Hand-over note after the visit to the car maker's engine department

They need a belt-driven refrigerant compressor with an electrically switched clutch, for the air conditioning of a small petrol car. Volume: 300,000 a year.

**Duty**
- R-134a with PAG oil, 800 to 8,000 rpm, 50 to 65 cm³ drawn in per turn.
- Suction 0.2 to 0.3 MPa, discharge up to 2.0 MPa, both gauge.
- Bearings to last 4,000 h at 3,000 rpm and full discharge pressure.
- No gas may run back through the machine when it stops.

**Safety**
- The suction side sees 1.6 MPa at a hot standstill.
- If the condenser blocks, the machine must vent before 4.5 MPa.
- The housing must neither burst nor open below 8.3 MPa.

**Fit**
- Five-rib PK belt to ISO 9982, pulley 100 mm over the ribs, belt pull 1,200 N.
- Three M8 engine bolts, square to the shaft, each clamping 78 mm. Their pads lie 39 mm from the shaft's axis. Measured from the shaft and the belt's middle plane: 68 mm below and 44 behind; 52 above and 44 behind; 68 below and 142 behind.
- The engine is hollow for 25 mm behind the pads.
- At most 220 mm along the shaft, and 4.5 kg with clutch.
- Suction spigot 18 mm, from above. Discharge spigot 15.5 mm, on the side away from the engine. One M6 screw holds each.
- 12 V, at most 4 A, through the car's two-pole plug for 2.3 mm blades.
- An 8 mm hose runs upright 97 mm out from the shaft, level with the pulley, and needs holding.

**Surroundings:** engine bay, -30 to 120 °C, splash and road salt.

**The maker:** a car-component firm with casting, forging, pressing, sintering, moulding, machining, heat treatment, welding and coating in house or close by, and the usual suppliers of bearings, seals, fasteners and electrical parts.

---

**What 8,000 rpm and 2 MPa ask for**

Compressing nearly 60 cm³ from 0.3 to 2.1 MPa absolute takes about 40 J a turn with losses, so the mean torque is 40 / 2π = 6.4 N m. I allow 9 N m for hard running. If the machine jams, a cold clutch may hold up to about 33 N m before it slips, and everything between belt and crank has to survive that. The belt's 1,200 N should not reach the shaft at all.

**Spirals instead of pistons or vanes**

Five 30 mm pistons would need a 16 mm stroke. At 8,000 rpm each is accelerated at 8 mm × 838² = 5,600 m/s², and each needs a suction and a discharge valve. A vane rotor of 60 mm rubs its vane tips along the wall at 25 m/s. A scroll moving on a 4.5 mm circle slides at 3.8 m/s and needs only one discharge valve, so I take the scroll.

The pitch is 17 mm, the walls are 3.92 mm thick and the pockets 32 mm high. Two pockets close each turn: 2 × 2π × 4.5 × 31.9 (mean flank radius) × 32 gives just under 58 cm³.

**Three slices, with the fixed spiral in the middle one**

A separate fixed spiral inside a plain casing would add about 5 mm of radius, and one more fit between spiral and crank. That would use up nearly all the room toward the engine. I cast the spiral into the centre housing, whose radius is 57.5 mm. The front housing carries the shaft, clutch and two lugs; the rear cover carries the third lug, the discharge chamber and the oil sump. Hollow dowels line up both joints. Four M6 bolts run through to the front housing, and a fifth holds the cover to the centre housing.

**Making a scroll circle without turning**

A sliding cross-ring would shake: 60 g moving 4.5 mm each way at 8,000 rpm gives 190 N that no rotating weight cancels. Instead, six 4 mm pins in the front housing run inside six hardened rings in the scroll's back. The ring bore is 4 + 2 × 4.5 + 0.3 = 13.3 mm.

A fixed eccentric would leave the flanks apart by whatever the machining leaves. The crank pin therefore has flats, and the drive bush slides on them. The flats lean 30 degrees, so the drive pushes the bush outward with tan 30° = 0.58 of its force, about 820 N at 6.4 N m. Gas and the counterweight take part of that; the rest closes the flanks.

Gas also presses the scroll onto a coated spring-steel thrust plate. Moulded PPS strips float in the wall tips and bridge the 0.1 mm gaps there.

**Shaft and balance**

The drive force is 6.4 / 0.0045 = 1.4 kN. It overhangs the main bearing, which therefore carries 1.4 × 77 / 51.5 = 2.1 kN from the drive alone. That calls for a 25 × 62 × 17 ball bearing, shrunk into the aluminium because its load turns with the shaft. A needle bearing supports the nose end.

The scroll, its bearing, the bush and the crank pin together weigh roughly 350 g and pull with about 1.1 kN at 8,000 rpm. The counterweight cannot sit in the scroll's plane, so a couple remains. A small plate on the clutch hub, on the crank pin's side, cancels it.

**A clutch round the nose**

The pulley runs on a double-row bearing on the front housing's nose. The belt's middle is 2.5 mm from the bearing's middle, so the housing takes the pull. The coil stands still inside the pulley's channel with 0.5 mm of air on each side. Slots in pulley and armature make the flux cross the face four times. The armature closes a 0.5 mm gap, and three leaf springs carry its torque to the hub and pull it back. The coil's 3.9 ohm draws 3.1 A.

**Gas out, oil back**

Gas leaves the spirals by an 8 mm hole under a reed, which shuts against return flow. It then whirls round a tube in the port boss and drops its oil. Discharge pressure drives that oil from the sump, through a 0.4 mm restrictor, to the crank room and its bearings. The cover's roof is 8 mm thick: at the relief valve's 3.8 MPa a clamped disc of 42 mm radius sees 0.75 × 3.8 × 42² / 8² = 79 MPa.

**How the pieces are made at 300,000 a year**

- The front housing is die-cast A380, with draft and cored webs, and is machined only at seats, bores, grooves, threads and faces.
- The centre housing and cover are gravity-cast A356, heat-treated and milled. They hold the discharge pressure.
- The orbiting scroll is forged 6061-T6 and milled.
- The crankshaft, pulley and hub are forged and turned. The crankshaft is case-hardened, while pulley and hub are mild steel.
- The drive bush and rings are turned from bearing steel, hardened and ground. The counterweight is sintered, and the separator tube is turned from drawn tube.
- Armature, thrust plate, leaves, reed, retainer, coil plate, trim weight, bracket and blades are stamped, each from one thickness. The coil cup is drawn.
- Connector, tip seals and hose clip are moulded.
- Pulley, armature, hub and leaves are coated black; the friction faces stay bare.

Bearings, lip seal, O-rings, circlips, pins, dowels, fasteners, relief valve, restrictor and winding are bought.

**Order of assembly**

1. Press pins, nose bearing and lip seal into the front housing, then fit the shaft with its main bearing.
2. Add thrust plate, bush with counterweight, and clip; lower the scroll over them.
3. Fit restrictor, reed, retainer and tip seal to the centre housing, and set it on its O-ring and dowels.
4. Add the cover with its tube and relief valve, and tighten the five bolts.
5. Fit the potted coil, the pulley, the shim and the riveted hub with its armature. Tighten the nut and measure the gap.
6. Leak-test, fill with oil, and add the bracket and hose clip.

**Check against the brief**

- Volume per turn: met, 57 to 58 cm³ where 50 to 65 are asked.
- Speed and pressures: to be tested. At 0.2 MPa absolute suction, below the rated range, and full discharge the scroll can rock within its 0.14 mm of play.
- Bearing life: missed at the upper suction pressure, and to be tested. The estimate is 4,500 h at 6.4 N m, but only about 1,550 h at a constant 9 N m. With 0.3 MPa gauge suction a turn takes about a tenth more work, which leaves 4,500 / 1.1³ = 3,400 h of the 4,000. The main bearing must get at least 6% more load rating; whether this size can give it has to be worked out with its supplier.
- No return flow: missed by a trickle. The reed closes the way back through the spirals, but the 0.4 mm oil restrictor stays open, and gas can follow the oil through it. Before release a non-return valve must go between separator and discharge spigot; its room and pressure loss have to be worked out.
- Hot standstill: met at the front joint, where 1.6 MPa inside the 107 mm seal circle pulls 14 kN, against about 44 kN of bolt clamp. The lip seal is to be tested at this pressure.
- Venting: met, at 3.8 MPa against 4.5 MPa.
- 8.3 MPa: missed on the suction side. Four bolts at about 11 kN let the front joint open at 44,000 / 8,990 = 4.9 MPa. It vents there, at three times the standstill pressure. The rear joint, with five bolts round a 92 mm seal circle, is just at its limit at 8.3 MPa; it and the walls are to be tested. Before release the four long bolts must become M8, with larger bosses and dowels: at the same stress they clamp 4 × 11 × 36.6 / 20.1 = 80 kN, and 8.3 × 8,990 = 75 kN is needed. Their layout has to be worked out: the O-ring's groove runs only 6.3 mm from a bolt's axis, and M8 threads need deeper bosses. With so little to spare, the changed front joint is to be tested as well.
- Belt and pulley: met, five grooves on 100 mm. The bridges between the pulley's slots are to be tested under 1,200 N.
- Engine bolts: met, with 8.5 mm holes at the three places and 78 mm long lugs.
- Room toward the engine: met, 18.6 mm of the 25.
- Length: met, 198 mm of the 220.
- Mass: missed by a little. The estimate is just over 4.5 kg; the large main bearing, thick roof and balance weights use up the allowance. The M8 bolts add about 0.1 kg and the non-return valve a little more: will the car maker take 4.7 kg?
- Spigots and hose: met, with 18 and 15.5 mm bores, an M6 thread beside each, and the hose clipped 97 mm from the shaft, level with the pulley.
- Plug: to be tested. The blades are 2.3 mm wide but 0.61 mm thick, 0.03 mm under the usual 0.64 mm, so the contacts grip them less.
- Current: met at the nominal 3.9 ohm, with 3.1 A at 12 V and 20 °C, and 3.9 A in hard frost. The winding's order must also demand at least 3.75 ohm at 20 °C, which falls to 3.0 ohm at -30 °C and draws the full 4 A. Frost sets the winding: 3.4 ohm at 20 °C would fall to about 2.7 ohm at -30 °C and draw 12 / 2.7 = 4.4 A until it warms, while 3.9 ohm falls to 3.1 ohm. Wire of 0.56 mm instead of 0.6 mm brings it, as the cup has no room for more turns of the thicker one; whether this weaker coil, when hot, still pulls the armature in and holds 9 N m is to be tested.
- Surroundings: missed by the O-rings, the rest to be tested. The bare aluminium housings will bloom white in salt: does the car maker want them coated? The O-rings are NBR, which ages quickly above about 100 °C, and must become HNBR.

The model doesn't have the changes named above yet: it still has the M6 bolts with their smaller bosses and dowels, the weaker main bearing and the NBR O-rings, and it lacks the non-return valve and the winding's least resistance.

One more trade-off: the pulley is staked over its bearing, so the two are replaced together.

design.py (build123d, millimetres) builds the pieces and their assembly, and ends with product, the parts list, where each made piece names the folder of its shop programs. Its other words: bodies: what moves as one, the first standing still; joins: how the copies of a body hold; joints: a tree, each at 0 in the pose drawn; flexible: thin and springy; stops: copies that meet at the end of a range; followers: pushed along until they touch; springs: their two ends; order: each copy with the way it comes from, and how far; show: about six seconds of the product at work; stands: false if it is held, hung or bolted down; mounted: what a wall, door or bench holds; set: formed after fitting; pushed: stays until it is moved on; part_of: the larger machine; in_place: wound, tied or threaded where it sits; limbs: a latch, tab or flap that bends as part of its piece; yearly: how many are made in a year; spec: the ratings, loads, sizes and flows of such a product. Part 1 of 2:

FILE: design.py
"""Belt-driven scroll compressor with an electromagnetic clutch, drawn clutch down. In the car its shaft is level, -X is down and the engine is at +Y."""
from functools import cache
from math import cos, radians, sin, tan

from build123d import *


PRESS, TIGHT = 0.03, 0.05  # interference of pressed seats, and of thin rings in warm aluminium (R6)
SHAFT_FIT, BORE_FIT = 0.01, 0.07  # of ball bearings; the main one, whose load turns, is shrunk in and stays tight to 130 C
DRAFT = 1.5  # of the castings

# Housing stack
JOINT_1, JOINT_2, SHELF_Z, SEAT_Z, TOP_Z = 112, 164, 171.5, 179.5, 185.5
BODY_R, BOSS_R, WAIST_Z, BROW_Z = 57.5, 7.5, 151, 178  # the centre housing is widest at its waist, the cover at its brow
BLOCK = [(-45, -34), (-44, -49, 2), (-20, -53.6), (-16, -44)]  # corner block across the rear joint
LONG_BOLTS = [(48.5, -35), (48.5, 35), (-48.5, 35), (-48.5, -35)]
SHORT_BOLT, BOLT_HOLE = (0, -51), 6.6
LONG_TAP, SHORT_TAP, SCREW_TAP, REED_TAP, RELIEF_TAP = 17.5, 16.5, 12, 6.8, 14  # depths of the threads
DOWELS, DOWEL, DOWEL_SEAT, DOWEL_DEPTHS = LONG_BOLTS[::2], (6.3, 8, 10), 8.02, (3.5, 7)  # hollow dowels round two bolts, at both joints
FRONT_ORING, REAR_ORING, CORD, GLAND_W, GLAND_H = 103, 88, 2, 2.7, 1.5  # joint O-rings, which lie against their grooves' outer walls

# Mounting lugs for M8 bolts
LUG_R, LUG_HOLE, LUG_CHAMFER, LUG_Y, WEB_Y = 8.5, 8.5, 0.7, 39, 29.5
LEFT_X, RIGHT_X, FRONT_LUG_Z, REAR_LUG_Z, PAD_X = -68, 52, 78, 176, 61

# Front housing
NOSE_Z, PILOT_Z, SHOULDER_Z, FLANGE_Z, PLATE_Z, LIP_Z = 16.8, 41.5, 48.8, 97, 106.5, 109.5
NOSE_D, PILOT_D, MOUTH_D, COIL_PIN, COIL_PIN_D = 35, 40, 25, (0, 25.2), 3
CRANK_R = 31.5  # room for the counterweight
MAIN, MAIN_Z = (25, 62, 17), 76  # bearing 6305: bore, outside, width
NOSE, NOSE_BEARING_Z = (16, 22, 16), 25  # sealed needle bearing HK1616
WEEP_R, WEEP_Z, WEEP_D = 13, 43.1, 2  # room and drain for what the lip seal lets by
SEAL, SEAL_Z = (16, 30, 7), 46  # lip seal, whose rubber is drawn into shaft and bore
IDLER, IDLER_Z = (NOSE_D, 52, 20), PILOT_Z - 20  # double-row pulley bearing
# Circlips to DIN 471 and 472: diameters of groove and free edge, thickness, z of the underside
PULLEY_CLIP, COIL_CLIP = (33, 40.5, 1.5, IDLER_Z - 1.5), (37.5, 46, 1.75, 44.75)
SHAFT_CLIP, BORE_CLIP, BUSH_CLIP = (23.9, 30, 1.2, MAIN_Z - 1.2), (66, 55, 2, MAIN_Z + MAIN[2]), (9.6, 13.5, 1, 112.7)

# Spirals: involutes of an octagon, so that each flank is a chain of arcs; 57 cm3 a turn
PITCH, ORBIT, FLANK_PLAY, TIP_PLAY = 17, 4.5, 0.08, 0.1
ARCS, START_ANGLE, START_R, SPIRAL_X = 19, 315, 4.25, -3
WALL = PITCH / 2 - ORBIT - FLANK_PLAY
BACK_Z, ROOT_Z, ROOF_Z, PLATE_R, BORE_R, THRUST_D, THRUST_T = 112.65, 120, 152, 45.5, 50.5, 100.4, 0.61
TIP_ARCS, TIP_W, TIP_H, TIP_SEAL_H = (2, 16), 2, 2, 1.9  # tip seal grooves, and the seals that float in them
TIP_END_Y = -28.5  # a seal's outer end is a flat that stands 1.3 clear of its groove's end and takes the gate
PINS, PIN_R, PIN_D, PIN_Z = 6, 36, 4, 104  # anti-rotation pins
RING_D, RING_BORE, RING_H, POCKET_H = 16, PIN_D + 2 * ORBIT + 0.3, 3.8, 4
NEEDLE, NEEDLE_Z, NEEDLE_BOSS, NEEDLE_FLOOR = (25, 32, 12), 104, 40, 116.3  # bearing HK2512, sunk into the plate so that the scroll lies flat

# Gas path; both ports take O-ring spigots with one M6 screw
SUCTION, SUCTION_SCREW, SUCTION_X = (19, 136), (0, 153), 67.5  # y and z on the right side, whose pad takes the screw
SUCTION_D, SUCTION_DEPTH, LEAD_IN = 18, 27, 1.5
VALVE_HOLE, VALVE_D, REED_L, REED_T = (-5, 2.2), 8, 30, 0.38  # the hole lies by the wall, where the last pocket shuts
REED_ROOT, REED_LIFT, RETAINER_T = 8, 6, 1.9  # clamped length, degrees of lift
REED_TAIL, REED_PIN_D, REED_PIN_DEPTH = 9, 3, 5  # a pin behind the screw aims reed and retainer
REED_SCREW, REED_PIN = ((VALVE_HOLE[0] + x, VALVE_HOLE[1]) for x in (REED_L, REED_L + REED_TAIL))
REED_HOLES = [(0, 0, 4.2), (REED_TAIL, 0, REED_PIN_D + 0.1)]
CHAMBER_R, CEILING_Z = 42, 177.5
PARTITION = [(-41, 12.5), (8, -18), (8, -42)]  # between discharge chamber and oil sump
PORT_ANGLE, PORT_OUT, PORT_SIDE, PORT_Z = 30, 64, -5.5, 186
PORT_R, PORT_L, PORT_D, PORT_DEPTH, PORT_FREE = 12, 74, 15.5, 13, 8
EAR, EAR_R, EAR_FREE = (13.5, -15), 8.7, 5.5
WHIRL_D, WHIRL_L, TUBE_SEAT, TUBE_L = 14, 68, 19, 26  # oil separator
WHIRL_HOLES = [(4, 25, 5), (4, 32, 5), (-3, 44.5, 3)]  # two inlets and the drain: across, along, diameter
RELIEF_X, RELIEF_Z = 66, 176
RELIEF_SEAT, RELIEF_WAY = (13.8, 1.15), (5, 30)  # diameter and depth of the O-ring's seat and of the passage

# Oil runs from the sump's bottom along a groove in the cover, down the solid wall, through the restrictor and under the thrust plate to the bearings
PICKUP_R, PICKUP_ARC, PICKUP_W = 40, (180, 275), 2.4  # the groove
RETURN_D, RETURN_Z = 4, 135  # the slanted passage
RESTRICTOR_D, RESTRICTOR_L, NOTCH_D = 2.5, 16, 12.4  # it passes a notch in the orbiting plate
OIL_R, OIL_ANGLE, OIL_W, OIL_H, OIL_DRAFT, OIL_HOLE = 48, 285, 3, 1.5, 7, 2.8  # cast ways under the thrust plate: the first feeds the crank room, five drain it

# Crankshaft and drive bush
THREAD_L, SPLINE_Z, SHIM_Z, SHIM_T, COLLAR_D, COLLAR_Z, END_Z = 9.6, (12.5, 18), 23, 0.5, 35, 96, 115.6
MODULE, TEETH, SPLINE_D, NECK_D, SPLINE_PLAY = 0.5, 22, 12, 9.7, 0.04
CRANK_D, CRANK_FLATS, STUD_Z, STUD_D = 15, 11, 112.5, 10
BUSH_D, BUSH_Z, BUSH_RECESS = NEEDLE[0] - 0.01, 115.5, 18
SLIDE_ANGLE, SLIDE_OUT, SLIDE_IN = -30, 0.3, 0.1  # the flats lean, so that the drive keeps the flanks together against gas, pins and counterweight up to full speed
WEIGHT_R, WEIGHT_X, WEIGHT_Z, WEB_Z = CRANK_R - 0.7, -5.5, JOINT_1, NEEDLE_Z - 0.5
TRIM_R, TRIM_ARC, TRIM_T = (12, 32), 160, 1.9  # a second weight on the hub, on the crank pin's side, cancels the couple of scroll and counterweight

# Pulley: five PK grooves to ISO 9982, their tips and roots flat
PULLEY_R, FLANGE_R, BELT_Z, PULLEY_W, RIM_Z = 50, 55, 34, 24, 44
GROOVES, GROOVE_PITCH, GROOVE_ANGLE, GROOVE_DEPTH, GROOVE_ROOT = 5, 3.56, 40, 3.2, 0.7
FACE_Z, FACE_R, CHANNEL, CHANNEL_Z, CHANNEL_FILLET = 19, (23.5, 46.5), (30, 43.5), 24, 0.76  # friction face and coil channel
SLOTS, SLOT_W, SLOT_COUNT = [(31.3, 43), (42.2, 51)], 2.4, 6
STAKES, STAKE_W, STAKE_H, STAKE_REACH = 6, 4, 1.2, 0.7  # lugs staked over the bearing

# Coil and connector
CUP, CUP_Z, CUP_TOP, CUP_T, CUP_BEND, CUP_SLOT = (30.5, 43), 25, 46.5, 3.04, 1.5, (12.4, 3.2)
COIL_R, MOUNT_R, MOUNT_T = sum(CUP) / 2, 39.5, 2.28
PLUG_ANGLE, PLUG_W, PLUG_H, PLUG_L, PLUG_UP, PLUG_WALL = -19, 13, 9, 13.5, 8.5, (1.5, 4)
CATCH, CATCH_OUT, CATCH_H = (6, 8, 11.5), 2.2, 4.4  # the plug's latch rides up the ramp and drops behind the catch
BLADE_X, BLADE_W, BLADE_T, BLADE_L = 2.6, 2.3, 0.61, 11.5  # 2.3 x 0.64 automotive blades from the nearest strip
LEAD_D, LEAD_Y, FORK_W, WELL = 0.56, 0.4, 3.2, (9.6, 6)  # each end of the wire is soldered in a blade's fork, in a well that opens at the back
ANCHOR = (0, -2.5, 1)  # a hole in the blade that the plastic fills

# Armature and hub; the flux crosses the gap at four poles
GAP, ARMATURE_T, ARMATURE_R = 0.5, 4.6, (26, 45.5)
ARMATURE_ARC, ARMATURE_SLOT = 97, 4.8  # pierced slots are as wide as the plate is thick
LEAVES, LEAF_T, LEAF_W, RIVET_ANGLE, LEAF_ANGLE = 3, 0.61, 12, 60, 130
ARMATURE_Z = FACE_Z - GAP - ARMATURE_T
LEAF_Z, HUB_Z, HUB_R, SLEEVE_D = ARMATURE_Z - LEAF_T, 9, 32, 20
RIVET_HOLE, RIVET_R, RIVET_SEAT, RIVET_HEAD, BUMPER_R, BUMPER_ANGLE, BUMPER_D = 4.1, 21.5, 1.7, 7.5, 28, 155, 3
PEG_R, PEG_D = 20, 6  # holes for the spanner that holds the hub while its nut is turned
HUB_HOLES = [(RIVET_R, RIVET_ANGLE, RIVET_HOLE), (BUMPER_R, BUMPER_ANGLE, BUMPER_D), (PEG_R, 0, PEG_D)]

# Bracket and hose clip
STRIP_T, STRIP_W, BEND_R, STRIP_AT = 2.66, 19, 4, (45, -51, 65.7)
LEGS = [(-24, 13), (-16, 12.5), (20, 15)]  # each bend, and the straight after it
TONGUE_W, CLIP_W, LATCH_AT, LATCH_W, BEAD, DIMPLE = 12, 15, 10, 4, (4.4, 2.7, 0.8), (3.5, 1)
CLIP_PLAY, LATCH_PLAY, BARB_H, HOSE_D = 0.2, 0.35, 0.8, 8
FINGER_ROOT, FINGER_W, FINGER_SLIT = 2.5, 3, 1.2
BRACKET_SCREW, TAB_W = (-15, 89), 16  # y and z

CUT = Mode.SUBTRACT
PIN_PLACES = [tuple(place.position)[:2] for place in PolarLocations(PIN_R, PINS)]
PORT = Plane(Rot(0, 0, PORT_ANGLE) * Pos(PORT_SIDE, -PORT_OUT, PORT_Z) * Rot(90, 0, 0))
PLUG = Rot(0, 0, PLUG_ANGLE) * Pos(0, -COIL_R, CUP_TOP)
FAR = Plane((0, 0, 0), (-1, 0, 0), (0, 1, 0))  # seen from the far side


def polar(r, angle):
    return Vector(r * cos(radians(angle)), r * sin(radians(angle)))


def level(z):
    return Plane.XY.offset(z)


RESTRICTOR = polar(OIL_R, OIL_ANGLE)
RETURN_MOUTH = polar(PICKUP_R, PICKUP_ARC[1]) + (0, 0, JOINT_2)
RETURN_RUN = RESTRICTOR + (0, 0, RETURN_Z) - RETURN_MOUTH


def outline(corners):
    """A polygon of corners: x, y, and a fillet if any."""
    with BuildSketch() as shape:
        Polygon(*[c[:2] for c in corners], align=None)
        for x, y, r in (c for c in corners if len(c) > 2):
            fillet(shape.vertices().sort_by_distance((x, y))[0], r)
    return shape.sketch


def turned(corners, mode=Mode.ADD, at=Plane.XY):
    """Revolves an outline of radii and heights."""
    revolve(at * (Plane.XZ.location * outline(corners)), Axis(at.origin, at.z_dir), mode=mode)


def sleeve(bore, outside, z0, z1, mode=Mode.ADD, at=Plane.XY):
    turned([(bore / 2, z0), (outside / 2, z0), (outside / 2, z1), (bore / 2, z1)], mode, at)


def drafted(shape, z0, z1, taper=DRAFT, mode=Mode.ADD, at=Plane.XY, edge=0):
    """Extrudes a sketch from z0 up or down to z1, narrowing as it goes, and rounds the far edge."""
    for face in shape.faces():
        solid = Solid.extrude(face, (0, 0, abs(z1 - z0)))
        if taper:
            solid = solid.draft(solid.faces().sort_by(Axis.Z)[1:-1], Plane.XY, taper)
        if edge:
            solid = solid.fillet(edge, solid.faces().sort_by(Axis.Z)[-1].edges())
        add(at * (Pos(0, 0, z0) * (solid if z1 > z0 else solid.mirror(Plane.XY))), mode=mode)


def hole(face, at, d, depth, chamfer=0):
    mouth = [(d / 2 + chamfer, 0), (d / 2, -chamfer)] if chamfer else [(d / 2, 0)]
    turned([(0, 0), *mouth, (d / 2, -depth), (0, -depth)], CUT, Plane(face.location * Pos(*at)))


def tap_drill_depth(depth, pitch=1):
    return depth + 1.6 * pitch


def tapped(face, at, d, pitch, depth=SCREW_TAP, chamfer=0):
    hole(face, at, d - pitch, tap_drill_depth(depth, pitch))
    hole(face, at, d, depth, chamfer)


def lug_hole(x, z):
    hole(Plane.XZ.offset(LUG_Y), (x, z), LUG_HOLE, LUG_Y, LUG_CHAMFER)
    hole(FAR.offset(LUG_Y), (-x, z), LUG_HOLE, LUG_Y, LUG_CHAMFER)


def circlip_groove(clip, seat, at=Plane.XY):
    groove, _, thick, z = clip
    z0, z1 = (z, z + thick + 0.15) if groove > seat else (z - 0.1, z + thick)
    sleeve(*sorted((groove, 2 * seat - groove)), z0, z1, CUT, at)


def gland(oring):
    """Inner and outer diameter of an O-ring's groove."""
    return oring + 2 * (CORD - GLAND_W), oring + 2 * CORD


def barrel(r, boss):
    """The housing's outline: a circle blended into four bolt bosses."""
    with BuildSketch() as shape:
        Circle(r)
        with Locations(*LONG_BOLTS):
            Circle(boss)
        fillet([v for v in shape.vertices() if abs(v.Y) > 1 and abs(Vector(v).length - r) < 0.01], 12)
    return shape.sketch


def flank(offset, first, last):
    """Arcs (start, middle, end) of the fixed spiral, at an offset outward from the wall's middle."""
    side, arcs = PITCH / 8, []
    for k in range(first, last):
        angle = START_ANGLE - 45 * k
        centre = polar(side / 2 / sin(radians(22.5)), angle - 112.5)
        arcs.append([centre + polar(START_R + (k + 0.5) * side + offset, angle - a) for a in (0, 22.5, 45)])
    return arcs


def spiral_wall(half, outer, inner):
    """Draws both flanks and the two arcs that join them at the centre; returns their open ends."""
    outside, inside = flank(half, 0, outer), flank(-half, 4, inner)
    for arc in outside + inside:
        ThreePointArc(*arc)
    reach, lean = START_R + PITCH / 4, PITCH / 16 / tan(radians(22.5))
    along = (reach**2 - lean**2) / (2 * reach)
    centre = polar(along, START_ANGLE) + polar(lean, START_ANGLE - 90)
    meet = centre - centre.normalized() * (START_R + half - along)
    TangentArc(outside[0][0], meet, tangent=polar(1, START_ANGLE + 90))
    TangentArc(inside[0][0], meet, tangent=polar(1, START_ANGLE - 90))
    return outside[-1][2], inside[-1][2]


def orbiting_wall(stock=0):
    with BuildSketch() as shape:
        with BuildLine():
            TangentArc(*spiral_wall(WALL / 2 + stock, ARCS, ARCS), tangent=(0, 1))
        make_face()
    return Pos(SPIRAL_X, 0) * Rot(0, 0, 180) * shape.sketch


def fixed_channel(stock=0):
    """The room beside the fixed spiral; past the wall's end it widens to the bore as the suction space."""
    axis, bore, out = Vector(-SPIRAL_X, 0), BORE_R - 0.3 - stock, polar(1, -45)
    with BuildSketch() as shape:
        with BuildLine():
            outer, inner = spiral_wall(WALL / 2 + stock, ARCS - 3, ARCS)
            end_r = (bore**2 - (outer - axis).length ** 2) / (2 * (bore + (outer - axis).dot(out)))
            rim = axis + (outer + out * end_r - axis).normalized() * bore
            corner = Vector(inner.X, (bore**2 - (inner.X - axis.X) ** 2) ** 0.5)
            TangentArc(outer, rim, tangent=polar(1, -135))
            ThreePointArc(rim, axis + polar(bore, 60), corner)
            Line(corner, inner)
        make_face()
        fillet(shape.vertices().sort_by_distance(corner)[0], 10 - stock)
    return Pos(SPIRAL_X, 0) * shape.sketch


def tip_strip(width):
    with BuildSketch() as shape:
        with BuildLine():
            outside, inside = flank(width / 2, *TIP_ARCS), flank(-width / 2, *TIP_ARCS)
            for arc in outside + inside:
                ThreePointArc(*arc)
            TangentArc(outside[0][0], inside[0][0], tangent=polar(1, START_ANGLE - 45 * TIP_ARCS[0] + 90))
            TangentArc(outside[-1][2], inside[-1][2], tangent=polar(1, START_ANGLE - 45 * TIP_ARCS[1] - 90))
        make_face()
    return shape.sketch


def spline_teeth(play=0):
    """Hobbed 20 degree spline, less one tooth, so that the hub and its weight go on one way only: radius and half thickness at root, pitch circle and tip, with straight flanks between"""
    rows = [(SPLINE_D / 2 - 2.25 * MODULE, 0.43), (SPLINE_D / 2 - MODULE, 0.39), (SPLINE_D / 2, 0.18)]
    tooth = [Vector(r + 2 * play, side * (w + play)) for side in (-1, 1) for r, w in rows[::-side]]
    return [tuple(p.rotate(Axis.Z, 360 * k / TEETH))[:2] for k in range(1, TEETH) for p in tooth]


def slots(r, arc, count, start, width=SLOT_W):
    with BuildSketch() as shape:
        for k in range(count):
            SlotArc(Edge.make_circle(r, start_angle=-arc / 2, end_angle=arc / 2), width, rotation=start + 360 * k / count)
    return shape.sketch


def flatted(d, flats, shift=0):
    with BuildSketch() as shape:
        with Locations((shift, 0)):
            Circle(d / 2)
        Rectangle(2 * d, flats, mode=Mode.INTERSECT)
        fillet(shape.vertices(), 1)
    return Rot(0, 0, SLIDE_ANGLE) * shape.sketch


def past_bend(at, angle, thick, r):
    """The frame (x along the strip, z up from its underside) after a bend; positive bends up."""
    pivot = r + thick if angle > 0 else -r
    return at * Pos(0, 0, pivot) * Rot(0, -angle, 0) * Pos(0, 0, -pivot)


def bend(at, width, angle, thick, r):
    axis = Axis((0, 0, r + thick), (0, -1, 0)) if angle > 0 else Axis((0, 0, -r), (0, 1, 0))
    add(at * Solid.revolve(Face.make_rect(width, thick, Plane((0, 0, thick / 2), (0, 1, 0), (1, 0, 0))), abs(angle), axis))
    return past_bend(at, angle, thick, r)


def box(x0, x1, y0, y1, r=0):
    return outline([(x, y, r) if r else (x, y) for x, y in ((x0, y0), (x1, y0), (x1, y1), (x0, y1))])


def disc(r, at=(0, 0)):
    with BuildSketch() as shape, Locations(at):
        Circle(r)
    return shape.sketch


def both_ways(shape, z0, z, z1, taper=DRAFT, at=Plane.XY, edge=0):
    """A cast feature that is widest at z."""
    for end in (z0, z1):
        drafted(shape, z, end, taper, at=at, edge=edge)


def web_pockets():
    """Both webs are cored out: the left from the joint, the right from the side, round the boss of the bracket's screw"""
    with BuildPart() as left:
        drafted(box(-84, -61, 4 - WEB_Y, WEB_Y - 4, 2), JOINT_1, FRONT_LUG_Z + 8, 2, edge=1)
        drafted(box(-70, -45, 4.2 - WEB_Y, WEB_Y - 4.2) - disc(BODY_R - 0.5), JOINT_1, FLANGE_Z + 3, 3)
    with BuildPart() as right:
        y, z = BRACKET_SCREW
        drafted(box(2.3 - WEB_Y, WEB_Y - 2.3, FRONT_LUG_Z + 7, PLATE_Z + 1, 2) - box(y - 5.5, y + 5.5, z - 8, z + 5.5, 5), PAD_X + 1, 47.5, 3, at=Plane.YZ)
    return left.part, right.part

@cache
def front_body():
    with BuildPart() as part:
        turned([(0, NOSE_Z), (NOSE_D / 2 - 0.5, NOSE_Z), ((NOSE_D + SHAFT_FIT) / 2, NOSE_Z + 0.5), ((NOSE_D + SHAFT_FIT) / 2, PILOT_Z),
                (PILOT_D / 2, PILOT_Z), (PILOT_D / 2, SHOULDER_Z), (28, SHOULDER_Z), (32.5, 54.5, 2), (35.3, MAIN_Z, 80), (36.5, PLATE_Z, 2),
                (51.7, PLATE_Z, 1.5), (52.2, FLANGE_Z, 1), (55.5, FLANGE_Z, 1.5), (56, LIP_Z), (0, LIP_Z)])
        drafted(barrel(BODY_R - 0.3, BOSS_R), JOINT_1, LIP_Z)
        for x, y in LONG_BOLTS:
            turned([(0, FLANGE_Z - 1), (BOSS_R - 0.6, FLANGE_Z - 0.5, 1), (BOSS_R - 0.2, LIP_Z), (0, LIP_Z)], at=Plane((x, y, 0)))
        # A rib sweeps from the neck up to the flange under each anti-rotation pin
        with BuildPart(mode=Mode.PRIVATE) as rib:
            with BuildSketch(Plane.XZ):
                with BuildLine():
                    Polyline((53, FLANGE_Z + 2), (53, LIP_Z), (28, LIP_Z), (28, 53), (34.3, 55))
                    ThreePointArc((34.3, 55), (40.5, 76), (53, FLANGE_Z + 2))
                make_face()
            extrude(amount=6, both=True)
            drafted(outline([(-2.2, 52), (2.2, 52), (3.7, JOINT_1), (-3.7, JOINT_1)]), 20, 60, 0, Mode.INTERSECT, Plane.YZ)
            fillet([e for e in rib.edges().filter_by(GeomType.LINE, reverse=True)], 1.5)
        with PolarLocations(0, PINS):
            add(rib.part)
        # Lugs: a bar with a head at each end, on a web
        z, r = FRONT_LUG_Z, LUG_R + 0.4
        for x in (LEFT_X, RIGHT_X):
            head = outline([(x - r, z + 8, 2), (x - r + 0.3, z - r, r - 0.5), (x + r - 0.3, z - r, r - 0.5), (x + r, z + 8, 2)])
            drafted(head, -WEB_Y, WEB_Y, 0, at=Plane.XZ)
            for side in (-1, 1):
                drafted(head, side * WEB_Y, side * LUG_Y, 2, at=Plane.XZ)
        left = [(LEFT_X - 8, z + 6), (LEFT_X + 8.5, z + 2), (-57.5, FLANGE_Z - 0.3), (-57.5, JOINT_1), (-60.5, JOINT_1)]
        right = [(RIGHT_X - 8.7, z), (PAD_X, z), (PAD_X, JOINT_1), (RIGHT_X - 10, JOINT_1)]
        for web in (left, right):
            drafted(outline(web), -WEB_Y, WEB_Y, 0, at=Plane.XZ)
        root = [(-59, WEB_Y), (-56.5, WEB_Y), (-54, 33), (-40, 33)]
        drafted(outline(root + [(x, -y) for x, y in root[::-1]]) - disc(54), JOINT_1, FLANGE_Z - 0.3, 0)
        post = outline([(RIGHT_X - 8.7, z + 4), (RIGHT_X + 2, z + 4), (56.3, FLANGE_Z - 1), (56.3, JOINT_1 + 1), (RIGHT_X - 9.6, JOINT_1 + 1)])
        for side in (-1, 1):
            drafted(post, side * WEB_Y, side * LONG_BOLTS[1][1], 2, at=Plane.XZ)
        split(bisect_by=level(JOINT_1), keep=Keep.BOTTOM)
        drafted(outline([(1, -20), (1, -35, 1), (13.5, -32.3, 1), (9, -20)]), 75, SHOULDER_Z + 2)  # pad beside the connector
        add(web_pockets(), mode=CUT)
    return part.part


def front_bore():
    """Radii and heights of the turned bore, from the joint down to the nose."""
    main, seal, nose = (MAIN[1] - BORE_FIT) / 2, SEAL[1] / 2, (NOSE[1] - TIGHT) / 2
    top, z = MAIN_Z + MAIN[2], NOSE_BEARING_Z + NOSE[2]
    return [(CRANK_R, JOINT_1), (CRANK_R, top), (main, top - 1.5), (main, MAIN_Z), (main - 2.5, MAIN_Z), (main - 2.5, 59), (main - 7.5, 54), (seal + 0.3, 54), (seal, 53),
            (seal, SEAL_Z), (WEEP_R, SEAL_Z), (WEEP_R, z + 0.8), (nose + 0.3, z + 0.8), (nose, z), (nose, NOSE_BEARING_Z - 1)]


def oil_ways(stock=0):
    """They widen from their floors up to the joint."""
    with BuildPart() as part:
        with BuildSketch(mode=Mode.PRIVATE) as floors, PolarLocations(OIL_R, PINS, OIL_ANGLE):
            SlotCenterPoint(((CRANK_R - OIL_R) / 2, 0), (0, 0), OIL_W)
        drafted(floors.sketch, JOINT_1 - OIL_H, JOINT_1 + stock, -OIL_DRAFT)
    return part.part


def make_front_housing():
    with BuildPart() as part:
        add(front_body())
        turned([(0, JOINT_1), *front_bore(), (MOUTH_D / 2, NOSE_BEARING_Z - 1), (MOUTH_D / 2, NOSE_Z), (0, NOSE_Z)], CUT)
        hole(Plane.ZY.offset(PILOT_D / 2), (WEEP_Z, 0), WEEP_D, PILOT_D / 2 - WEEP_R + 1)
        circlip_groove(PULLEY_CLIP, NOSE_D)
        circlip_groove(COIL_CLIP, PILOT_D)
        circlip_groove(BORE_CLIP, 2 * CRANK_R)
        sleeve(*gland(FRONT_ORING), JOINT_1 - GLAND_H, JOINT_1, CUT)
        add(oil_ways(), mode=CUT)
        for at in PIN_PLACES:
            hole(level(JOINT_1), at, PIN_D - PRESS, JOINT_1 - PIN_Z + 0.5)
        for at in LONG_BOLTS:
            tapped(level(JOINT_1), at, 6, 1, LONG_TAP)
        for at in DOWELS:
            hole(level(JOINT_1), at, DOWEL_SEAT, DOWEL_DEPTHS[0])
        for x in (LEFT_X, RIGHT_X):
            lug_hole(x, FRONT_LUG_Z)
        sleeve(0, COIL_PIN_D - PRESS, SHOULDER_Z, SHOULDER_Z + 3.5, CUT, Plane((*COIL_PIN, 0)))
        tapped(Plane.YZ.offset(PAD_X), BRACKET_SCREW, 6, 1)
    return part.part


@cache
def centre_body():
    with BuildPart() as part:
        wall = barrel(BODY_R, BOSS_R + 0.3)
        rib = outline([(-26.5, -44), (-25.5, -57, 2.5), (-16.5, -58.3, 2.5), (-15.5, -44)])
        # Under the corner block the wall is scooped out, between a bolt boss and the rib
        with BuildSketch(mode=Mode.PRIVATE) as lower:
            with BuildLine():
                ThreePointArc((-46, -43.5), (-36, -42.5), (-24, -50))
                Polyline((-24, -50), (-24, -60), (-46, -60), (-46, -43.5))
            add(wall)
            make_face(mode=CUT)
            add(rib)
            fillet(lower.vertices().sort_by_distance((-26.2, -48))[0], 3)
        drafted(lower.sketch, WAIST_Z, JOINT_1, 0.8)
        drafted(wall, WAIST_Z, JOINT_2, 0.8)
        drafted(rib, WAIST_Z, WAIST_Z + 2, 0.8, edge=1.9)
        drafted(outline(BLOCK), WAIST_Z, JOINT_2, 0.8)
        drafted(outline(BLOCK), WAIST_Z, WAIST_Z - 1.6, 0.8, edge=1.5)
        # The front wall swells into a foot
        with BuildPart():
            turned([(0, JOINT_1), (49.8, JOINT_1), (49.8, JOINT_1 + 3.5, 4), (48, JOINT_1 + 8), (0, JOINT_1 + 8)], at=Plane(polar(8, -72)))
            split(bisect_by=Plane.YZ.offset(-20))
        # Under the scoop it runs out to the flange, and covers the O-ring
        with BuildPart():
            turned([(0, JOINT_1), (BODY_R - 0.6, JOINT_1), (BODY_R - 0.6, JOINT_1 + 2.5, 10), (52, JOINT_1 + 20), (0, JOINT_1 + 20)])
            drafted(box(-44, -22, -60, -30), JOINT_1, WAIST_Z, 0, Mode.INTERSECT)
        # Pads on both sides
        both_ways(box(-63.5, -50, -22, -12, 2), 142, WAIST_Z, 155, edge=1.5)
        drafted(box(-68, -54, -9, 9, 2), WAIST_Z, 146, edge=1.5)
        drafted(box(-68, -54, -9, 9, 2), WAIST_Z, JOINT_2)
        drafted(box(-11, 11, 145, 161, 3), 54, SUCTION_X, at=Plane.YZ)
        drafted(disc(14.5, SUCTION), 44, SUCTION_X, at=Plane.YZ)  # suction boss
    return part.part


def make_centre_housing():
    with BuildPart() as part:
        add(centre_body())
        sleeve(0, 2 * BORE_R, JOINT_1, ROOT_Z + TIP_PLAY, CUT)
        drafted(fixed_channel(), ROOT_Z, ROOF_Z, 0, CUT)
        drafted(Pos(SPIRAL_X, 0) * tip_strip(TIP_W), ROOT_Z, ROOT_Z + TIP_PLAY + TIP_H, 0, CUT)
        top = level(JOINT_2)
        hole(top, VALVE_HOLE, VALVE_D, JOINT_2 - ROOF_Z)
        r, deep = RETURN_D / 2, RETURN_RUN.length + 2
        turned([(0, -1), (r, -1), (r, deep), (0, deep + 0.6 * r)], CUT, Plane(RETURN_MOUTH, z_dir=RETURN_RUN))
        sleeve(0, RESTRICTOR_D - PRESS, ROOT_Z, RETURN_Z, CUT, Plane(RESTRICTOR))
        hole(top, REED_PIN, REED_PIN_D - PRESS, REED_PIN_DEPTH + 0.5)
        tapped(top, REED_SCREW, 4, 0.7, REED_TAP)
        tapped(top, SHORT_BOLT, 6, 1, SHORT_TAP)
        for at in LONG_BOLTS:
            hole(top, at, BOLT_HOLE, JOINT_2 - JOINT_1)
        for at in DOWELS:
            sleeve(0, DOWEL_SEAT, JOINT_1, JOINT_1 + DOWEL_DEPTHS[1], CUT, Plane((*at, 0)))
            hole(top, at, DOWEL_SEAT, DOWEL_DEPTHS[0])
        hole(Plane.YZ.offset(SUCTION_X), SUCTION, SUCTION_D, SUCTION_DEPTH, LEAD_IN)
        tapped(Plane.YZ.offset(SUCTION_X), SUCTION_SCREW, 6, 1)
    return part.part


def cover_shelf():
    """The corner block's tip ends below the bolt seats."""
    return outline([(-48, -42.5), (-48, -58), (-28, -58), (-29, -55)])


def pickup(width, short=0):
    """The oil groove, or the wider and shorter land that leaves its low end open."""
    start, end = PICKUP_ARC
    return slots(PICKUP_R, end - start - short, 1, (start + end + short) / 2, width)


def lug_windows():
    return Sketch([box(LEFT_X - 4.8, LEFT_X + 4.8, y - 5.5, y + 5.5, 2) for y in (-22, 22)])


@cache
def cover_body():
    with BuildPart() as part:
        pad = outline([(-45.5, -34), (-44.5, -49.6, 2), (-23, -55.5, 8), (-2.5, -58.8, 1.5), (-2.5, -44)])
        for shape, bottom in ((barrel(BODY_R + 0.1, BOSS_R + 0.4), JOINT_2), (pad, JOINT_2 + 3.3)):
            drafted(shape, BROW_Z, bottom)
            drafted(shape, BROW_Z, SEAT_Z, edge=1.2)
        drafted(outline(BLOCK), JOINT_2 + 4, JOINT_2)
        drafted(cover_shelf(), SEAT_Z, SHELF_Z, 3, CUT)
        # Raised roof with a lobe over the corner block, cut back round the bolt heads
        turned([(0, SEAT_Z), (50, SEAT_Z), (49, TOP_Z, 4), (0, TOP_Z)], at=Plane((0, 4, 0)))
        drafted(box(-39, -22, -12, 22, 2), TOP_Z, TOP_Z + 0.7, 20)  # pad for the label
        drafted(outline([(-38, -20), (-37.5, -49.5, 6), (-23, -55.2, 8), (-8, -57.6, 6), (-6, -20)]), BROW_Z, TOP_Z - 0.2, 4, edge=3)
        for at in (*LONG_BOLTS, SHORT_BOLT):
            turned([(0, SEAT_Z), (7, SEAT_Z), (8.5, TOP_Z), (0, TOP_Z)], CUT, Plane((*at, 0)))
        # Lug on its web, and the relief valve's boss
        x, z, r = LEFT_X, REAR_LUG_Z, LUG_R + 0.3
        drafted(outline([(x - r + 0.4, z - LUG_R, 1), (x + r - 0.4, z - LUG_R, 1), (x + r, BROW_Z), (x + r - 0.2, z + r, 5),
                         (x - r + 0.2, z + r, 5), (x - r, BROW_Z)]), -LUG_Y, LUG_Y, 0, at=Plane.XZ)
        both_ways(box(x, -48, -WEB_Y, WEB_Y), z - LUG_R + 0.5, BROW_Z, SEAT_Z)
        for y in (-9, 9):
            drafted(box(x, -40, y - 3, y + 3), SEAT_Z, z + r - 0.3, 5, edge=1.5)
        drafted(lug_windows(), z + r, z, 2, CUT)
        drafted(outline([(-8, JOINT_2), (8, JOINT_2), (8.5, BROW_Z), (8.3, TOP_Z - 1, 4), (-8.3, TOP_Z - 1, 4), (-8.5, BROW_Z)]), 44, RELIEF_X, 0, at=Plane.YZ)
        # Discharge chamber and oil sump
        turned([(0, JOINT_2), (CHAMBER_R, JOINT_2), (CHAMBER_R - 0.7, CEILING_Z, 7), (0, CEILING_Z)], CUT)
        with BuildSketch(mode=Mode.PRIVATE) as wall:
            for a, b in zip(PARTITION, PARTITION[1:]):
                SlotCenterPoint((Vector(a) + Vector(b)) / 2, b, 5)
        drafted(wall.sketch, SEAT_Z, JOINT_2, 2.5)
        drafted(pickup(8, 12), SEAT_Z, JOINT_2, 2.5)
        # The long boss holds the oil separator and ends in the discharge port, with an ear for its screw; skirts join both to the wall
        low, brow, (x, z) = JOINT_2 - PORT_Z, BROW_Z - PORT_Z, EAR
        turned([(0, 0), (PORT_R, 0), (PORT_R, -24), (PORT_R - 1, -PORT_L, 6), (0, -PORT_L)], at=PORT)
        drafted(outline([(0.05 - PORT_R, 0), (-PORT_R - 0.3, brow), (PORT_R + 0.3, brow), (PORT_R - 0.05, 0)]), -PORT_FREE, -24, 0, at=PORT)
        drafted(outline([(3, -6), (5.5, low, 5), (x + EAR_R - 0.7, low, 5.5), (x + EAR_R, z), (x + EAR_R - 0.6, -6.5, 7), (PORT_R + 0.4, -4, 2), (PORT_R - 0.1, 0)]), 0, -19, 0, at=PORT)
        drafted(outline([(x, z), (x + EAR_R, z), (x + EAR_R + 0.2, brow), (x, brow)]), -EAR_FREE, -19, 0, at=PORT)
    return part.part


def whirl_room():
    with BuildPart() as part:
        turned([(0, -TUBE_SEAT), (6.5, -TUBE_SEAT), (5.3, -WHIRL_L, 3), (0, -WHIRL_L)], at=PORT)
    return part.part


def whirl_holes():
    return [(tuple(PORT.from_local_coords((across, 0, -along)))[:2], d) for across, along, d in WHIRL_HOLES]


def make_rear_cover():
    with BuildPart() as part:
        add(cover_body())
        sleeve(*gland(REAR_ORING), JOINT_2, JOINT_2 + GLAND_H, CUT)
        drafted(pickup(PICKUP_W), JOINT_2, JOINT_2 + GLAND_H, 0, CUT)
        for at in DOWELS:
            sleeve(0, DOWEL_SEAT, JOINT_2, JOINT_2 + DOWEL_DEPTHS[1], CUT, Plane((*at, 0)))
        for at in (*LONG_BOLTS, SHORT_BOLT):
            hole(level(SEAT_Z), at, BOLT_HOLE, SEAT_Z - JOINT_2)
        lug_hole(LEFT_X, REAR_LUG_Z)
        hole(PORT, (0, 0), PORT_D, PORT_DEPTH, LEAD_IN)
        hole(PORT, (0, 0), WHIRL_D, TUBE_SEAT)
        add(whirl_room(), mode=CUT)
        tapped(PORT, EAR, 6, 1, chamfer=0.5)
        for at, d in whirl_holes():
            hole(level(PORT_Z), at, d, PORT_Z - JOINT_2)
        hole(Plane.YZ.offset(RELIEF_X), (0, RELIEF_Z), *RELIEF_WAY)
        hole(Plane.YZ.offset(RELIEF_X), (0, RELIEF_Z), *RELIEF_SEAT)
        tapped(Plane.YZ.offset(RELIEF_X), (0, RELIEF_Z), 10, 1, RELIEF_TAP)
    return part.part


def make_orbiting_scroll():
    with BuildPart() as part:
        seat = (NEEDLE[1] - TIGHT) / 2
        turned([(0, ROOT_Z), (PLATE_R, ROOT_Z), (PLATE_R, BACK_Z + 0.5), (PLATE_R - 0.5, BACK_Z), (NEEDLE_BOSS / 2, BACK_Z, 0.8),
                (NEEDLE_BOSS / 2, NEEDLE_Z), (seat + 0.4, NEEDLE_Z), (seat, NEEDLE_Z + 1), (seat, NEEDLE_FLOOR, 0.4), (0, NEEDLE_FLOOR)])
        drafted(orbiting_wall(), ROOT_Z, ROOF_Z - TIP_PLAY, 0)
        drafted(Pos(SPIRAL_X, 0) * Rot(0, 0, 180) * tip_strip(TIP_W), ROOF_Z, ROOF_Z - TIP_PLAY - TIP_H, 0, CUT)
        with Locations((0, 0, BACK_Z)), PolarLocations(PIN_R, PINS):
            Cylinder(RING_D / 2, 2 * POCKET_H, mode=CUT)
        sleeve(0, NOTCH_D, BACK_Z, ROOT_Z, CUT, Plane(RESTRICTOR))
    return part.part


def make_tip_seal():
    with BuildPart() as part:
        drafted(tip_strip(TIP_W - 0.15), 0, TIP_SEAL_H, 0)
        split(bisect_by=FAR.offset(TIP_END_Y))
    return part.part


def make_ring():
    with BuildPart() as part:
        r = (RING_D + TIGHT) / 2
        turned([(RING_BORE / 2, 0), (r, 0), (r, RING_H - 0.5), (r - 0.3, RING_H), (RING_BORE / 2, RING_H)])
    return part.part


def make_thrust_plate():
    with BuildPart() as part:
        sleeve(2 * CRANK_R, THRUST_D, 0, THRUST_T)
        with PolarLocations(PIN_R, PINS):
            Hole(PIN_D / 2 + 0.1)
        with PolarLocations(OIL_R, PINS, OIL_ANGLE):
            Hole(OIL_HOLE / 2)
    return part.part


def shaft_profile():
    """Radii and heights from the threaded end up to the collar."""
    seal, main = SEAL[0] / 2, (MAIN[0] + SHAFT_FIT) / 2
    return [(3.2, 0), (4, 0.8), (4, SPLINE_Z[0] - 1), (SPLINE_D / 2 - 1, SPLINE_Z[0] - 1), (SPLINE_D / 2, SPLINE_Z[0]), (SPLINE_D / 2, SHIM_Z + SHIM_T),
            (seal - 0.6, SHIM_Z + SHIM_T), (seal, NOSE_BEARING_Z), (seal, 58), (main - 0.5, MAIN_Z - 5),
            (main, MAIN_Z - 4), (main, MAIN_Z + MAIN[2]), (COLLAR_D / 2, MAIN_Z + MAIN[2]), (COLLAR_D / 2, COLLAR_Z)]


def make_crankshaft():
    with BuildPart() as part:
        turned([(0, 0), *shaft_profile(), (0, COLLAR_Z)])
        circlip_groove(SHAFT_CLIP, MAIN[0])
        sleeve(NECK_D, SPLINE_D + 1, SPLINE_Z[1], SHIM_Z, CUT)  # run-out for the hob
        drafted(box(-8, 8, -8, 8) - outline(spline_teeth()), SPLINE_Z[0] - 1, SPLINE_Z[1], 0, CUT)
        pin = Plane((ORBIT, 0, 0))
        drafted(flatted(CRANK_D, CRANK_FLATS), COLLAR_Z, STUD_Z, 0, at=pin)
        sleeve(0, STUD_D, STUD_Z, END_Z, at=pin)
        circlip_groove(BUSH_CLIP, STUD_D, pin)
    return part.part


def bush_slot():
    """Longer than the pin, so that the orbit can open until the flanks touch."""
    return flatted(CRANK_D + SLIDE_OUT + SLIDE_IN, CRANK_FLATS + 0.2, (SLIDE_IN - SLIDE_OUT) / 2)


def make_drive_bush():
    with BuildPart() as part:
        sleeve(0, BUSH_D, COLLAR_Z, BUSH_Z)
        sleeve(0, BUSH_RECESS, STUD_Z, BUSH_Z, CUT)
        drafted(bush_slot(), COLLAR_Z, STUD_Z, 0, CUT)
    return part.part

def weight_levels(stock=0):
    """The counterweight's web and its rim, about the bush's axis."""
    with BuildSketch() as web:
        with Locations((-ORBIT, 0)):
            Circle(WEIGHT_R)
        add(box(-40, WEIGHT_X, -40, 40), mode=Mode.INTERSECT)
        Circle(BUSH_D / 2 + 4)
        fillet([v for v in web.vertices() if abs(v.X - WEIGHT_X) < 0.01], 1.5)
        Circle((BUSH_D - PRESS) / 2 - stock, mode=CUT)
    with BuildSketch() as rim:
        add(web.sketch)
        Circle(NEEDLE_BOSS / 2 + 0.7, mode=CUT)
    return web.sketch, rim.sketch


def make_counterweight():
    with BuildPart() as part:
        for shape, top in zip(weight_levels(), (WEB_Z, WEIGHT_Z)):
            drafted(shape, COLLAR_Z, top, 0)
    return part.part


def reed_outline():
    with BuildSketch() as shape:
        SlotCenterPoint((REED_TAIL / 2, 0), (0, 0), VALVE_D + 4)
        with Locations((-REED_L, 0)):
            Circle(VALVE_D / 2 + 2)
        with Locations((-REED_L / 2, 0)):
            Rectangle(REED_L, VALVE_D)
        fillet([v for v in shape.vertices() if abs(abs(v.Y) - VALVE_D / 2) < 0.01], 6)
    return shape.sketch


def make_reed():
    with BuildPart() as part:
        drafted(reed_outline(), 0, REED_T, 0)
        for x, y, d in REED_HOLES:
            hole(level(REED_T), (x, y), d, REED_T)
    return part.part


def make_retainer():
    with BuildPart() as part:
        r, reach = VALVE_D / 2 + 2, REED_L - REED_ROOT + 5
        drafted(outline([(-REED_TAIL - r, -r, 4), (REED_ROOT, -r), (REED_ROOT, r), (-REED_TAIL - r, r, 4)]), 0, RETAINER_T, 0)
        for x, y, d in REED_HOLES:
            hole(level(RETAINER_T), (-x, y), d, RETAINER_T)
        arm = bend(Pos(REED_ROOT, 0), 2 * r, REED_LIFT, RETAINER_T, 2 * RETAINER_T)
        drafted(outline([(0, -r), (reach, -r, 4), (reach, r, 4), (0, r)]), 0, RETAINER_T, 0, at=Plane(arm))
    return part.part


def make_separator_tube():
    with BuildPart() as part:
        r = (WHIRL_D + TIGHT) / 2  # the collar is knurled
        turned([(3.5, 0), (r, 0), (r, -4.5), (r - 0.3, -5), (4.5, -5, 0.4), (4.5, -TUBE_L), (3.5, -TUBE_L)])
    return part.part


def belt_grooves():
    """Heights of the grooves' middles."""
    return [BELT_Z + GROOVE_PITCH * (k - (GROOVES - 1) / 2) for k in range(GROOVES)]


def pulley_rim():
    """The rim's section without its grooves, from the friction face round to the channel."""
    low, high, side = BELT_Z - PULLEY_W / 2, BELT_Z + PULLEY_W / 2, GROOVES * GROOVE_PITCH / 2
    return [(FACE_R[1], FACE_Z), (FACE_R[1] + 1, low), (FLANGE_R, low), (FLANGE_R, low + 2), (PULLEY_R, BELT_Z - side),
            (PULLEY_R, BELT_Z + side), (FLANGE_R, high - 2), (FLANGE_R, high), (48, high), (46.5, RIM_Z), (CHANNEL[1], RIM_Z)]


def unstaked_pulley():
    with BuildPart() as part:
        seat, top = (IDLER[1] - PRESS) / 2, IDLER_Z + IDLER[2]
        turned([(FACE_R[0], FACE_Z), *pulley_rim(), (CHANNEL[1], CHANNEL_Z, CHANNEL_FILLET), (CHANNEL[0], CHANNEL_Z, CHANNEL_FILLET), (CHANNEL[0], RIM_Z),
                (seat + 0.4, RIM_Z), (seat, top), (seat, IDLER_Z), (FACE_R[0], IDLER_Z)])
        root, mouth = GROOVE_ROOT / 2, GROOVE_ROOT / 2 + GROOVE_DEPTH * tan(radians(GROOVE_ANGLE / 2))
        for z in belt_grooves():
            turned([(PULLEY_R, z - mouth), (PULLEY_R, z + mouth), (PULLEY_R - GROOVE_DEPTH, z + root), (PULLEY_R - GROOVE_DEPTH, z - root)], CUT)
        for r, arc in SLOTS:
            drafted(slots(r, arc, SLOT_COUNT, 0), FACE_Z, CHANNEL_Z + CHANNEL_FILLET, 0, CUT)
    return part.part


def make_pulley():
    with BuildPart() as part:
        add(unstaked_pulley())
        r, z = IDLER[1] / 2, IDLER_Z + IDLER[2]
        with BuildSketch(mode=Mode.PRIVATE) as punch, PolarLocations(r, STAKES):
            Rectangle(2, STAKE_W)
        drafted(punch.sketch, z + STAKE_H, RIM_Z, 0, CUT)
        drafted(punch.sketch - disc(r - STAKE_REACH), z, z + STAKE_H, 0)
    return part.part


def cup_section(inset=0):
    """The outside of the drawn channel, or what lies an inset within it."""
    inner, outer, top, r = CUP[0] + inset, CUP[1] - inset, CUP_TOP - inset, CUP_BEND + CUP_T - inset
    return [(inner, CUP_Z), (inner, top, r), (outer, top, r), (outer, CUP_Z)]


def cup_slot():
    with BuildSketch() as shape:
        SlotOverall(*CUP_SLOT)
    return shape.sketch


def make_coil_cup():
    with BuildPart() as part:
        turned(cup_section())
        turned(cup_section(CUP_T), CUT)
        drafted(cup_slot(), 0, -CUP_T - CUP_BEND, 0, CUT, Plane(PLUG))
    return part.part


def mount_outline():
    with BuildSketch() as shape:
        Circle(MOUNT_R)
        add(Rot(0, 0, PLUG_ANGLE) * box(-10, 14, -50, -30, 2), mode=CUT)
        fillet([v for v in shape.vertices() if Vector(v).length > MOUNT_R - 0.1 and v.Y < -1], 1.5)
    return shape.sketch


def make_coil_plate():
    with BuildPart() as part:
        drafted(mount_outline(), 0, MOUNT_T, 0)
        Hole(PILOT_D / 2 + 0.05)
        with Locations(COIL_PIN):
            Hole(COIL_PIN_D / 2 + 0.15)
    return part.part


def blade_outline():
    blade, fork, slot = BLADE_W / 2, FORK_W / 2, LEAD_D / 2 + 0.05
    half = [(blade, -BLADE_L, 0.5), (blade, -3.5), (fork, -3.5, 0.3), (fork, LEAD_Y + 0.7, 0.3), (slot, LEAD_Y + 0.7), (slot, LEAD_Y - slot, 0.3)]
    return outline(half + [(-x, *rest) for x, *rest in half[::-1]])


def make_terminal():
    with BuildPart() as part:
        drafted(blade_outline(), 0, BLADE_T, 0)
        hole(level(BLADE_T), ANCHOR[:2], ANCHOR[2], BLADE_T)
    return part.part


def terminals():
    return [Pos(x, 0, PLUG_UP - BLADE_T / 2) for x in (-BLADE_X, BLADE_X)]


def well(mode):
    (wide, high), back = WELL, PLUG_WALL[0]
    drafted(box(-wide / 2, wide / 2, PLUG_UP - high / 2, PLUG_UP + high / 2, 1), -back, back, 0, mode, Plane.XZ)


def connector_body():
    with BuildPart() as part:
        w, h, (back, front), foot = PLUG_W / 2, PLUG_H / 2, PLUG_WALL, (CUP_SLOT[0] - CUP_SLOT[1]) / 2
        drafted(outline([(-7, 0), (11, 0), (11, 11, 1.5), (w, 11.5), (w, 13.5, 1.5), (-7, 13.5, 1.5)]), -back, front, 0, at=Plane.XZ)
        drafted(box(-foot, foot, -CUP_T, 0), -back, back, 0, at=Plane.XZ)
        well(CUT)
        for x in (-BLADE_X, BLADE_X):
            drafted(box(x - 0.6, x + 0.6, -CUP_T, PLUG_UP), -back, LEAD_D - LEAD_Y, 0, CUT, Plane.XZ)  # grooves for the wire's ends
        drafted(box(-w, w, PLUG_UP - h, PLUG_UP + h, 3), front, PLUG_L, 0.6, at=Plane.XZ)
        heel, crest, toe = CATCH
        catch = outline([(w - 1, -heel), (w - 1, -toe), (w - 0.2, -toe), (w + CATCH_OUT, -crest), (w + CATCH_OUT, -heel)])
        drafted(catch, PLUG_UP - CATCH_H / 2, PLUG_UP + CATCH_H / 2, 0)
        drafted(box(1.2 - w, w - 1.2, PLUG_UP - h + 1.2, PLUG_UP + h - 1.2, 2), PLUG_L, front, 0.6, CUT, Plane.XZ)
        drafted(box(-0.6, 0.6, PLUG_UP - 1, PLUG_UP + h - 0.6), front, PLUG_L - 0.5, 0.6, at=Plane.XZ)  # key between the blades
    return part.part


def make_connector():
    with BuildPart() as part:
        add(connector_body())
        add([place * make_terminal() for place in terminals()], mode=CUT)
    return part.part


def wire_ends(mode, at=Location()):
    for x in (-BLADE_X, BLADE_X):
        sleeve(0, LEAD_D, -CUP_T - 1, PLUG_UP + 1.5, mode, Plane(at * Pos(x, LEAD_Y)))


def make_winding():
    with BuildPart() as part:
        turned(cup_section(CUP_T + 0.05))
        wire_ends(Mode.ADD, PLUG)
    return part.part


def make_potting():
    """Epoxy over the soldered joints; it also fills the grooves and the cup round the winding"""
    with BuildPart() as part:
        well(Mode.ADD)
        add([place * make_terminal() for place in terminals()], mode=CUT)
        wire_ends(CUT)
    return part.part


def armature_slots():
    return slots(COIL_R, ARMATURE_ARC, LEAVES, LEAF_ANGLE + 60, ARMATURE_SLOT)


def make_armature():
    with BuildPart() as part:
        sleeve(2 * ARMATURE_R[0], 2 * ARMATURE_R[1], 0, ARMATURE_T)
        drafted(armature_slots(), 0, ARMATURE_T, 0, CUT)
        with Locations((0, 0, ARMATURE_T)), PolarLocations(COIL_R, LEAVES, LEAF_ANGLE):
            CounterBoreHole(RIVET_HOLE / 2, RIVET_HEAD / 2, ARMATURE_T - RIVET_SEAT)
    return part.part


def make_hub():
    with BuildPart() as part:
        turned([(0, HUB_Z), (HUB_R, HUB_Z), (HUB_R, LEAF_Z), (SLEEVE_D / 2, LEAF_Z, 0.8), (SLEEVE_D / 2, SHIM_Z), (0, SHIM_Z)])
        drafted(outline(spline_teeth(SPLINE_PLAY)), HUB_Z, SHIM_Z, 0, CUT)
        hole(level(SHIM_Z), (0, 0), SPLINE_D + 0.5, SHIM_Z - SPLINE_Z[1] + 0.5)
        for r, angle, d in HUB_HOLES:
            with PolarLocations(r, LEAVES, angle):
                Hole(d / 2)
    return part.part


def trim_outline():
    with BuildSketch() as shape:
        Circle(TRIM_R[1])
        Circle(TRIM_R[0], mode=CUT)
        Polygon((0, 0), polar(50, -TRIM_ARC / 2), (100, 0), polar(50, TRIM_ARC / 2), align=None, mode=Mode.INTERSECT)
        fillet([v for v in shape.vertices() if abs(v.Y) > 1], 2)
    return shape.sketch


TRIM_HOLES = [(PEG_R, 0, PEG_D + 0.5), *((*tuple(polar(RIVET_R, side * RIVET_ANGLE))[:2], RIVET_HOLE) for side in (-1, 1))]


def make_trim_weight():
    with BuildPart() as part:
        drafted(trim_outline(), 0, TRIM_T, 0)
        for x, y, d in TRIM_HOLES:
            hole(level(TRIM_T), (x, y), d, TRIM_T)
    return part.part


LEAF_RUN = polar(COIL_R, LEAF_ANGLE) - polar(RIVET_R, RIVET_ANGLE)  # from the hub's rivet to the armature's


def make_leaf_spring():
    """Drawn flat, as it is riveted; it is stamped with a set toward the hub"""
    with BuildPart() as part:
        with BuildSketch():
            SlotCenterPoint((LEAF_RUN.length / 2, 0), (0, 0), LEAF_W)
        extrude(amount=LEAF_T)
        with Locations((0, 0), (LEAF_RUN.length, 0)):
            Hole(RIVET_HOLE / 2)
    return part.part


TAB_AT = Pos(STRIP_AT[1] - BRACKET_SCREW[0], PAD_X - STRIP_AT[0] - BEND_R) * Rot(0, 0, 90)
TAB_HOLE = BRACKET_SCREW[1] - STRIP_AT[2] - STRIP_T - BEND_R


def bracket_root():
    """The level part under the lug, from the first bend round to the other edge."""
    x, y, w = TAB_AT.position.X, TAB_AT.position.Y, STRIP_W / 2
    return [(-2, w, 1.5), (-7, 15, 3), (-19, 15, 3), (-24, y - 2, 1.5), (x + TAB_W / 2, y - 2, 1), (x + TAB_W / 2, y),
            (x - TAB_W / 2, y), (x - TAB_W / 2, 0, 3), (-33, -5, 5), (-24, -5, 5), (-11, 1, 4), (-4, -w, 3)]


def bracket_frames():
    """Where each straight of the arm begins."""
    at, frames = Location(), []
    for angle, length in LEGS:
        frames.append(past_bend(at, angle, STRIP_T, BEND_R))
        at = frames[-1] * Pos(length, 0)
    return frames


def make_bracket():
    with BuildPart() as part:
        drafted(outline([(0, -STRIP_W / 2), (0, STRIP_W / 2), *bracket_root()]), 0, STRIP_T, 0)
        tab, w = Plane(bend(TAB_AT, TAB_W, 90, STRIP_T, BEND_R)), TAB_W / 2
        drafted(outline([(0, -w), (TAB_HOLE + w, -w, 5), (TAB_HOLE + w, w, 5), (0, w)]), 0, STRIP_T, 0, at=tab)
        hole(tab.offset(STRIP_T), (TAB_HOLE, 0), BOLT_HOLE, STRIP_T)
        at = Location()
        for (angle, length), width in zip(LEGS, (STRIP_W, STRIP_W, TONGUE_W)):
            at = bend(at, width, angle, STRIP_T, BEND_R)
            drafted(box(0, length, -width / 2, width / 2), 0, STRIP_T, 0, at=Plane(at))
            at *= Pos(length, 0)
        first, second, tongue = map(Plane, bracket_frames())
        # A bead, a dimple, and the window for the clip's barb; the bead stops short of the bend
        for face, x, (long, wide, high) in ((first, LEGS[0][1] / 2, BEAD), (second, LEGS[1][1] / 2, (DIMPLE[0], *DIMPLE))):
            with BuildSketch(mode=Mode.PRIVATE) as foot:
                with Locations((x, 0)):
                    RectangleRounded(long + 2 * high, wide + 2 * high, wide / 2 + high - 0.1)
            drafted(foot.sketch, STRIP_T, STRIP_T + high, 45, at=face)
            drafted(foot.sketch, 0, high, 45, CUT, face)
        drafted(box(LATCH_AT - LATCH_W / 2, LATCH_AT + LATCH_W / 2, -LATCH_W / 2, LATCH_W / 2, 0.5), 0, STRIP_T, 0, CUT, tongue)
    return part.part
